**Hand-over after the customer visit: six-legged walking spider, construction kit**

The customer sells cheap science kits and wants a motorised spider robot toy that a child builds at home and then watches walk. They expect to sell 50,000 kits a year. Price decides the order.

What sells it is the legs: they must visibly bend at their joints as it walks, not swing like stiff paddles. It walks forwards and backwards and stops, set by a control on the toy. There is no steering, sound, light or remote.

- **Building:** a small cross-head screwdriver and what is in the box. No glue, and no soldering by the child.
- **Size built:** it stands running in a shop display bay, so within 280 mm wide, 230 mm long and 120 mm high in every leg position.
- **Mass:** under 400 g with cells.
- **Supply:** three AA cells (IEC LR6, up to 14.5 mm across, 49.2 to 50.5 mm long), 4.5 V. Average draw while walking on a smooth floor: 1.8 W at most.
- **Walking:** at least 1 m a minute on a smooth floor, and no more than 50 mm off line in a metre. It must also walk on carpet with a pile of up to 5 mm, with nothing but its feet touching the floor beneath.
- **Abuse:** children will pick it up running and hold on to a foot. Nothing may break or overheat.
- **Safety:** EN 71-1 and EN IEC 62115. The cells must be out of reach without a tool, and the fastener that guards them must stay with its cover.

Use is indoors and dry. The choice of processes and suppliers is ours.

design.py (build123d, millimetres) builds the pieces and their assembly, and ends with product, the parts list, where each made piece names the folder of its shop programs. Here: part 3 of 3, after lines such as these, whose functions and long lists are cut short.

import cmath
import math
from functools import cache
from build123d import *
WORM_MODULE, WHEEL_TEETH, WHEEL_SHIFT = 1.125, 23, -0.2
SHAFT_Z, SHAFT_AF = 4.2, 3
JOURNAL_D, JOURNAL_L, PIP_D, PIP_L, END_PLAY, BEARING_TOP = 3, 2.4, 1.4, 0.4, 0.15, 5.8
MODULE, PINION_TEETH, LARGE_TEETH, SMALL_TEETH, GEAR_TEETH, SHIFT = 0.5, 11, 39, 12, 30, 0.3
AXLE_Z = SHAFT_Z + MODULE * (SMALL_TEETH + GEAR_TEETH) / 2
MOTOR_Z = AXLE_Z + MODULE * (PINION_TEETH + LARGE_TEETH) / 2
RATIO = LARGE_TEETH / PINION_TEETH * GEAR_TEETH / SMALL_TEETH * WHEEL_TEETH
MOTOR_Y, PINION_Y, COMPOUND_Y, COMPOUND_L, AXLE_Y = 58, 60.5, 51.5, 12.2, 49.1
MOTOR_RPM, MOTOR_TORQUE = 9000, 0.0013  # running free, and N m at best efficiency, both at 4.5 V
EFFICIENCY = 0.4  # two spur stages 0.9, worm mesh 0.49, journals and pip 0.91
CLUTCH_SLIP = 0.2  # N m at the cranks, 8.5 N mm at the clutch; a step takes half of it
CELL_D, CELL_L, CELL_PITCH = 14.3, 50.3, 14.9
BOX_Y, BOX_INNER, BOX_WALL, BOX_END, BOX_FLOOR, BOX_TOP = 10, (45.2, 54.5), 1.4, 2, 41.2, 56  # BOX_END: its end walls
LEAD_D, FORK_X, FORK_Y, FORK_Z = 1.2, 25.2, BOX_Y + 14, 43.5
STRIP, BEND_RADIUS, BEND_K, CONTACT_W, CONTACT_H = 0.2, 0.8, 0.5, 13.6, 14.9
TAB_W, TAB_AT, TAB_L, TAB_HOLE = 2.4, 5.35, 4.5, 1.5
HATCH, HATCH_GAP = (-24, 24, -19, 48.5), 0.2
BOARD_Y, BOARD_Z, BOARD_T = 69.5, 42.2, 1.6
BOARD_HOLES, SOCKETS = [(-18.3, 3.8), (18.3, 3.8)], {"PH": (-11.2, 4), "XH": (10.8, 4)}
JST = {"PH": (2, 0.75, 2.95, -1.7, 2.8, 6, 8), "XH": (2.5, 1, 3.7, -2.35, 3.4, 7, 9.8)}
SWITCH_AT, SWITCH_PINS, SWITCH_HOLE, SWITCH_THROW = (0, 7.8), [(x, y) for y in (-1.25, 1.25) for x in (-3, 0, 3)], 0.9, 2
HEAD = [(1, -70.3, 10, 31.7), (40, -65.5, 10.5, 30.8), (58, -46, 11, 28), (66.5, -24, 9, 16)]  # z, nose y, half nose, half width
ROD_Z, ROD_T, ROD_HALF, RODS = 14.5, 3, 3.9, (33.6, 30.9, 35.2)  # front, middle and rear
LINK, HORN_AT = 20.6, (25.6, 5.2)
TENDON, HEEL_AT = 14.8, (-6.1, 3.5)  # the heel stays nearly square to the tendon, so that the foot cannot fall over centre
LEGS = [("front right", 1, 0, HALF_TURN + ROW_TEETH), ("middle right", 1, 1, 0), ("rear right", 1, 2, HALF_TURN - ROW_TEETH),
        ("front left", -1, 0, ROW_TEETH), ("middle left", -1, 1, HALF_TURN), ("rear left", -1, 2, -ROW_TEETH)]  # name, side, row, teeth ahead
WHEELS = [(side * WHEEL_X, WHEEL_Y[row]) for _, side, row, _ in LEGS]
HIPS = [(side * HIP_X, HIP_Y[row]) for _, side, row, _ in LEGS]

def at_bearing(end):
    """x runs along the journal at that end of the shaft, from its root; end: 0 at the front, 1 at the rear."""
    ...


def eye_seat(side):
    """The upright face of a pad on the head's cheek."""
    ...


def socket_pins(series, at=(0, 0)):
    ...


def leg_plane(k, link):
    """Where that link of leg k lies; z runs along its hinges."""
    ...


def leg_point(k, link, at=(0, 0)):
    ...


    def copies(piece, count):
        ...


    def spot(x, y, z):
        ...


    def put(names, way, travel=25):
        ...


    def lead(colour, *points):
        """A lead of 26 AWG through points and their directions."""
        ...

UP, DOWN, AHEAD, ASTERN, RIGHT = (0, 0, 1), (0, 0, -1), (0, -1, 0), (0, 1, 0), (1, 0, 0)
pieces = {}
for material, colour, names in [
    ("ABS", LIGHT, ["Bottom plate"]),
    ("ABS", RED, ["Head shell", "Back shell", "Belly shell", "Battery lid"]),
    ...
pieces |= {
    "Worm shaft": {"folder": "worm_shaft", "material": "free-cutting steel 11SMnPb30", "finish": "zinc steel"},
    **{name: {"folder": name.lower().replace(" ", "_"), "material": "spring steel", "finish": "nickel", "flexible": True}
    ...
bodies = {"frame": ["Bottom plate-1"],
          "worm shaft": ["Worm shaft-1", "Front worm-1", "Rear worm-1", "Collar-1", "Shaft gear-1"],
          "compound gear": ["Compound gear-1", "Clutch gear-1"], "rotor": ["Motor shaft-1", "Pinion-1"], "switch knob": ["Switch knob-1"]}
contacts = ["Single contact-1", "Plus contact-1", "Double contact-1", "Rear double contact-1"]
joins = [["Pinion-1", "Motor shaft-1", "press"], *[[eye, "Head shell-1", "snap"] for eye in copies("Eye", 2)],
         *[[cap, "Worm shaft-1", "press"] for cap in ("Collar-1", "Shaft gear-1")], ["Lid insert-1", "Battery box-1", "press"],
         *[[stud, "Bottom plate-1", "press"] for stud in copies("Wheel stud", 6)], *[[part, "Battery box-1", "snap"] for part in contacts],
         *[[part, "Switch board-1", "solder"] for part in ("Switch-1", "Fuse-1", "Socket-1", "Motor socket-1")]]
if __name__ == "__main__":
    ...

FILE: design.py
    joints = [{"name": "worm shaft", "type": "hinge", "on": "frame", "moves": "worm shaft", "at": spot(0, at_bearing(1).origin.Y + JOURNAL_L / 2, SHAFT_Z), "axis": ASTERN},
              {"name": "compound gear", "type": "hinge", "on": "frame", "moves": "compound gear", "at": spot(0, COMPOUND_Y + 6, AXLE_Z), "axis": ASTERN},
              {"name": "rotor", "type": "hinge", "on": "frame", "moves": "rotor", "at": spot(0, MOTOR_Y, MOTOR_Z), "axis": ASTERN},
              {"name": "switch", "type": "slide", "on": "frame", "moves": "switch knob", "at": spot(0, BOARD_Y + SWITCH_AT[1] + 1.5, BOARD_Z - 2.3),
               "axis": RIGHT, "range": [-SWITCH_THROW, SWITCH_THROW], "holds_by": ["Switch knob-1", "Switch-1"]}]  # by the detent inside the switch
    DRIVEN = "middle right crank"
    couples = [{"follows": "worm shaft", "drive": DRIVEN, "ratio": WHEEL_TEETH, "between": ["Front worm-1", "Crank wheel-2"]},
               {"follows": "compound gear", "drive": "worm shaft", "ratio": -GEAR_TEETH / SMALL_TEETH, "between": ["Compound gear-1", "Shaft gear-1"]},
               {"follows": "rotor", "drive": "compound gear", "ratio": -LARGE_TEETH / PINION_TEETH, "between": ["Pinion-1", "Clutch gear-1"]}]
    loops, wheel_steps, leg_groups, leg_steps = [], [], [], []
    for k, (leg, side, row, _) in enumerate(LEGS):
        n, across = k + 1, leg_plane(k, "hip").z_dir
        crank_rod = f"{('Front', 'Middle', 'Rear')[row]} rod-{k // 3 + 1}"
        (hip_a, hip_b), (thigh_a, thigh_b), (shin_a, shin_b) = ([f"{link} half {half}-{n}" for half in "AB"] for link in ("Hip", "Thigh", "Shin"))
        pivot, hip_pins, top_pin, ankle_pin = f"Hip pivot-{n}", [f"Hip pin-{n}", f"Hip pin-{n + 6}"], f"Top pin-{n}", f"Ankle pin-{n}"
        bodies |= {f"{leg} wheel": [f"Crank wheel-{n}", f"Crank pin-{n}"], f"{leg} hip": [hip_a, hip_b, pivot, *hip_pins, top_pin], f"{leg} rod": [crank_rod],
                   f"{leg} thigh": [thigh_a, thigh_b], f"{leg} shin": [shin_a, shin_b, ankle_pin, f"Shin screw-{n}"], f"{leg} link": [f"Guide link-{n}"],
                   f"{leg} tendon": [f"Tendon-{n}"], f"{leg} foot": [f"Foot-{n}"]}
        # The pressed pegs only locate: cross pins hold the hip, a screw and the ankle pin the shin, and the cheeks of both shut the thigh in
        joins += [[f"Crank pin-{n}", f"Crank wheel-{n}", "snap"], [hip_a, hip_b, "press"], [pivot, hip_a, "press"], [pivot, hip_b, "press"],
                  [thigh_a, thigh_b, "press"], [shin_a, shin_b, "press"], [pivot, "Bottom plate-1", "snap"], [ankle_pin, shin_b, "snap"],
                  *[[pin, hip_b, "snap"] for pin in hip_pins], *[[top_pin, half, "snap"] for half in (hip_a, hip_b)]]
        joints += [{"name": f"{leg} crank", "type": "hinge", "on": "frame", "moves": f"{leg} wheel", "at": spot(*WHEELS[k], SHAFT_Z), "axis": [0, 0, side]},
                   {"name": f"{leg} swing", "type": "hinge", "on": "frame", "moves": f"{leg} hip", "at": spot(*HIPS[k], 1), "axis": [0, 0, side]}]
        joints += [{"name": f"{leg} {name}", "type": "hinge", "on": f"{leg} {parent}", "moves": f"{leg} {link}", "at": leg_point(k, link, at), "axis": list(across)}
                   for name, parent, link, at in [("lift", "hip", "thigh", (0, 0)), ("rod eye", "thigh", "rod", (RODS[row], 0)), ("knee", "thigh", "shin", (0, 0)),
                                                  ("link pivot", "hip", "link", (0, 0)), ("ankle", "shin", "foot", (0, 0)), ("tendon eye", "link", "tendon", (0, 0))]]
        loops += [{"between": [f"{leg} rod", f"{leg} wheel"], "type": "ball", "at": leg_point(k, "rod"), "axis": UP},  # an eye that tilts on the barrel of its pin
                  {"between": [f"{leg} link", f"{leg} shin"], "at": leg_point(k, "link", (LINK, 0)), "axis": list(across)},
                  {"between": [f"{leg} tendon", f"{leg} foot"], "at": leg_point(k, "foot", HEEL_AT), "axis": list(across)}]
        if f"{leg} crank" != DRIVEN:
            couples.append({"follows": f"{leg} crank", "drive": "worm shaft", "ratio": 1 / WHEEL_TEETH,
                            "between": [f"Crank wheel-{n}", "Rear worm-1" if row == 2 else "Front worm-1"]})
        wheel_steps += [put(f"Crank wheel-{n}", UP, 15), put(f"Wheel stud-{n}", UP, 15), put(f"Wheel screw-{n}", DOWN, 15)]
        leg_groups += [{"group": f"{leg} thigh", "steps": [{"put": [thigh_a]}, put(crank_rod, -across, 15), put(thigh_b, -across, 15)]},
                       {"group": f"{leg} leg", "steps": [{"put": [shin_b]}, *(put(part, across, 20) for part in (
                           f"@{leg} thigh", f"Guide link-{n}", f"Foot-{n}", f"Tendon-{n}", shin_a, f"Shin screw-{n}", ankle_pin)),
                           put(hip_b, -across, 20), put(pivot, across, 20), put(hip_a, across, 20), put(hip_pins, across)]}]
        leg_steps += [put(f"@{leg} leg", UP, 30), put(f"Crank pin-{n}", UP, 15)]

    order = [
        {"put": ["Bottom plate-1"]},
        *wheel_steps,
        {"group": "worm shaft", "steps": [{"put": ["Worm shaft-1"]}, put("Front worm-1", AHEAD, 60), put("Rear worm-1", ASTERN, 60), put("Shaft gear-1", ASTERN, 12),
                                          put("Collar-1", AHEAD, 8)]},
        put("@worm shaft", UP), put("Worm cover-1", UP),
        *leg_groups, *leg_steps,
        {"group": "clutch", "steps": [{"put": ["Compound gear-1"]}, put("Clutch gear-1", ASTERN, 10), put("Gear axle-1", ASTERN)]},
        {"group": "motor", "steps": [{"put": ["Motor-1", "Motor shaft-1"]}, put("Pinion-1", ASTERN, 10), put("@clutch", DOWN, 10)]},
        {"group": "gear case", "steps": [{"put": ["Left gear case-1"]}, put("@motor", RIGHT), put("Right gear case-1", RIGHT), put(copies("Case screw", 2), RIGHT, 15)]},
        put("@gear case", UP, 40), put(copies("Case foot screw", 2), UP, 15),
        put("Top frame-1", UP, 40), put(copies("Frame screw", 4), UP, 40), put(copies("Top pin", 6), UP, 15),
        put("Belly shell-1", ASTERN, 35), put(copies("Belly screw", 2), UP, 40),
        {"group": "board", "steps": [{"put": ["Switch board-1"]}, put(["Switch-1", "Switch knob-1"], DOWN, 10), put(["Fuse-1", "Socket-1", "Motor socket-1"], UP, 10)]},
        put("@board", UP, 15), put(copies("Board screw", 2), UP, 15),
        {"group": "battery box", "steps": [{"put": ["Battery box-1"]}, put("Lid insert-1", UP, 12), put(contacts, UP)]},
        put("@battery box", UP), put(copies("Box screw", 2), UP), put(["Plug-1", "Motor plug-1"], UP, 10),
        put(["Right fang-1", "Left fang-1"], DOWN, 35), put(copies("Fang screw", 2), UP, 45),
        {"group": "head", "steps": [{"put": ["Head shell-1"]}, *[put(f"Eye-{n + 1}", eye_seat(side).z_dir, 10) for n, side in enumerate((1, -1))]]},
        put("@head", UP, 70), put("Head screw-1", UP, 25),
        put("Back shell-1", UP, 60), put(copies("Back screw", 2), UP, 35),
        put(copies("Cell", 3), UP, 35), put("Lid retainer-1", UP, 25),
        {"put": ["Battery lid-1"], "turn": {"at": spot(0, HATCH[2], HEAD[-1][0]), "axis": RIGHT, "angle": 20}, "path": [[0, 4, 1.5], [0, 0, 20]]},
        put("Lid screw-1", UP, 25),
    ]

    # One rail: three AA cells in series, 4.5 V; 0.27 A walking, 0.43 A at the hardest point of a step, and 0.7 A while the clutch clicks.
    # The battery leads reach the board's PH socket; the resettable 0.5 A fuse and the two-pole switch lie between it and the XH socket, whose
    # leads reach the motor. The switch reverses the motor, and in the middle cuts both its leads. There is no sensor and no controller.
    # Each pair is soldered to its tabs and crimped into its plug beforehand. The motor's leads pass round the frame's right edge; forks on the box hold them.
    BATTERY_ENDS, MOTOR_ENDS = ([(x, BOARD_Y + y + 0.5, BOARD_Z + BOARD_T + JST[series][-1]) for x, y in socket_pins(series, at)] for series, at in SOCKETS.items())
    TAB_X, TAB_Y, TAB_Z = CELL_PITCH + TAB_AT, BOX_INNER[1] / 2 + BEND_RADIUS + TAB_L - TAB_W / 2, BOX_FLOOR + CONTACT_H + BEND_RADIUS
    TERMINAL_Y = MOTOR_Y - 29

    cables = [
        lead("red", ((-TAB_X, BOX_Y - TAB_Y, TAB_Z), DOWN), ((-22.5, -22.5, 48), (-0.5, 0, -1)), ((-FORK_X, -15.5, FORK_Z), ASTERN),
             *(((-FORK_X, y, FORK_Z), ASTERN) for y in (2 * BOX_Y - FORK_Y, FORK_Y)), ((-24, 52, 46), (0.1, 1, 0.3)), ((-15, 68, 57.5), (0.5, 1, 0.1)),
             (BATTERY_ENDS[0], DOWN)),
        lead("black", ((TAB_X, BOX_Y + TAB_Y, TAB_Z), DOWN), ((15, 48, 46), (-0.7, 1, -0.2)), ((4, 62, 47), (-1, 0.8, 0.4)), ((-6, 69.5, 57.5), (-1, 1, 0.1)),
             (BATTERY_ENDS[1], DOWN)),
        lead("red", ((7.3, TERMINAL_Y, MOTOR_Z), AHEAD), ((15, 17, 27), (1, -0.5, 0)), ((FORK_X, 12.5, 35.5), UP), ((FORK_X, FORK_Y, FORK_Z), ASTERN),
             ((FORK_X, 42, FORK_Z + 1), ASTERN), ((15.3, 66, 59.3), (-0.4, 1, 0.1)), (MOTOR_ENDS[1], DOWN)),
        lead("blue", ((-7.3, TERMINAL_Y, MOTOR_Z), AHEAD), ((13, 13.5, 26), (1, -0.3, 0)), ((FORK_X, 10.5, 36), UP), ((FORK_X, FORK_Y, FORK_Z + 1.4), ASTERN),
             ((FORK_X, 42, FORK_Z + 2.6), ASTERN), ((12.4, 66, 59.3), (-0.4, 1, 0.1)), (MOTOR_ENDS[0], DOWN)),
    ]

    product = {
        "name": "Spider Bot, six-legged walking kit",
        "yearly": 50000,
        "pieces": pieces, "bodies": bodies, "joins": joins, "joints": joints, "loops": loops, "couples": couples, "order": order, "cables": cables,
        "stops": [{"joint": "switch", "at": end, "between": ["Switch knob-1", "Switch-1"]} for end in (-SWITCH_THROW, SWITCH_THROW)],
        "drives": [{"joint": DRIVEN, "by": ["Motor-1", "Motor shaft-1"], "rated": round(MOTOR_TORQUE * RATIO * EFFICIENCY, 3),
                    "peak": CLUTCH_SLIP, "speed": round(MOTOR_RPM * 6 / RATIO)}],
        "balances": True,
        "show": [{"move": {"switch": SWITCH_THROW}, "seconds": 0.3}, {"move": {DRIVEN: 720}, "seconds": 3, "steady": True},
                 {"move": {"switch": -SWITCH_THROW}, "seconds": 0.4}, {"move": {DRIVEN: 180}, "seconds": 2.3, "steady": True}, {"move": {"switch": 0}, "seconds": 0.3}],
        "spec": {"size": [240, 200, 100], "grams": 340, "volts": 4.5, "watts": 1.8},
    }
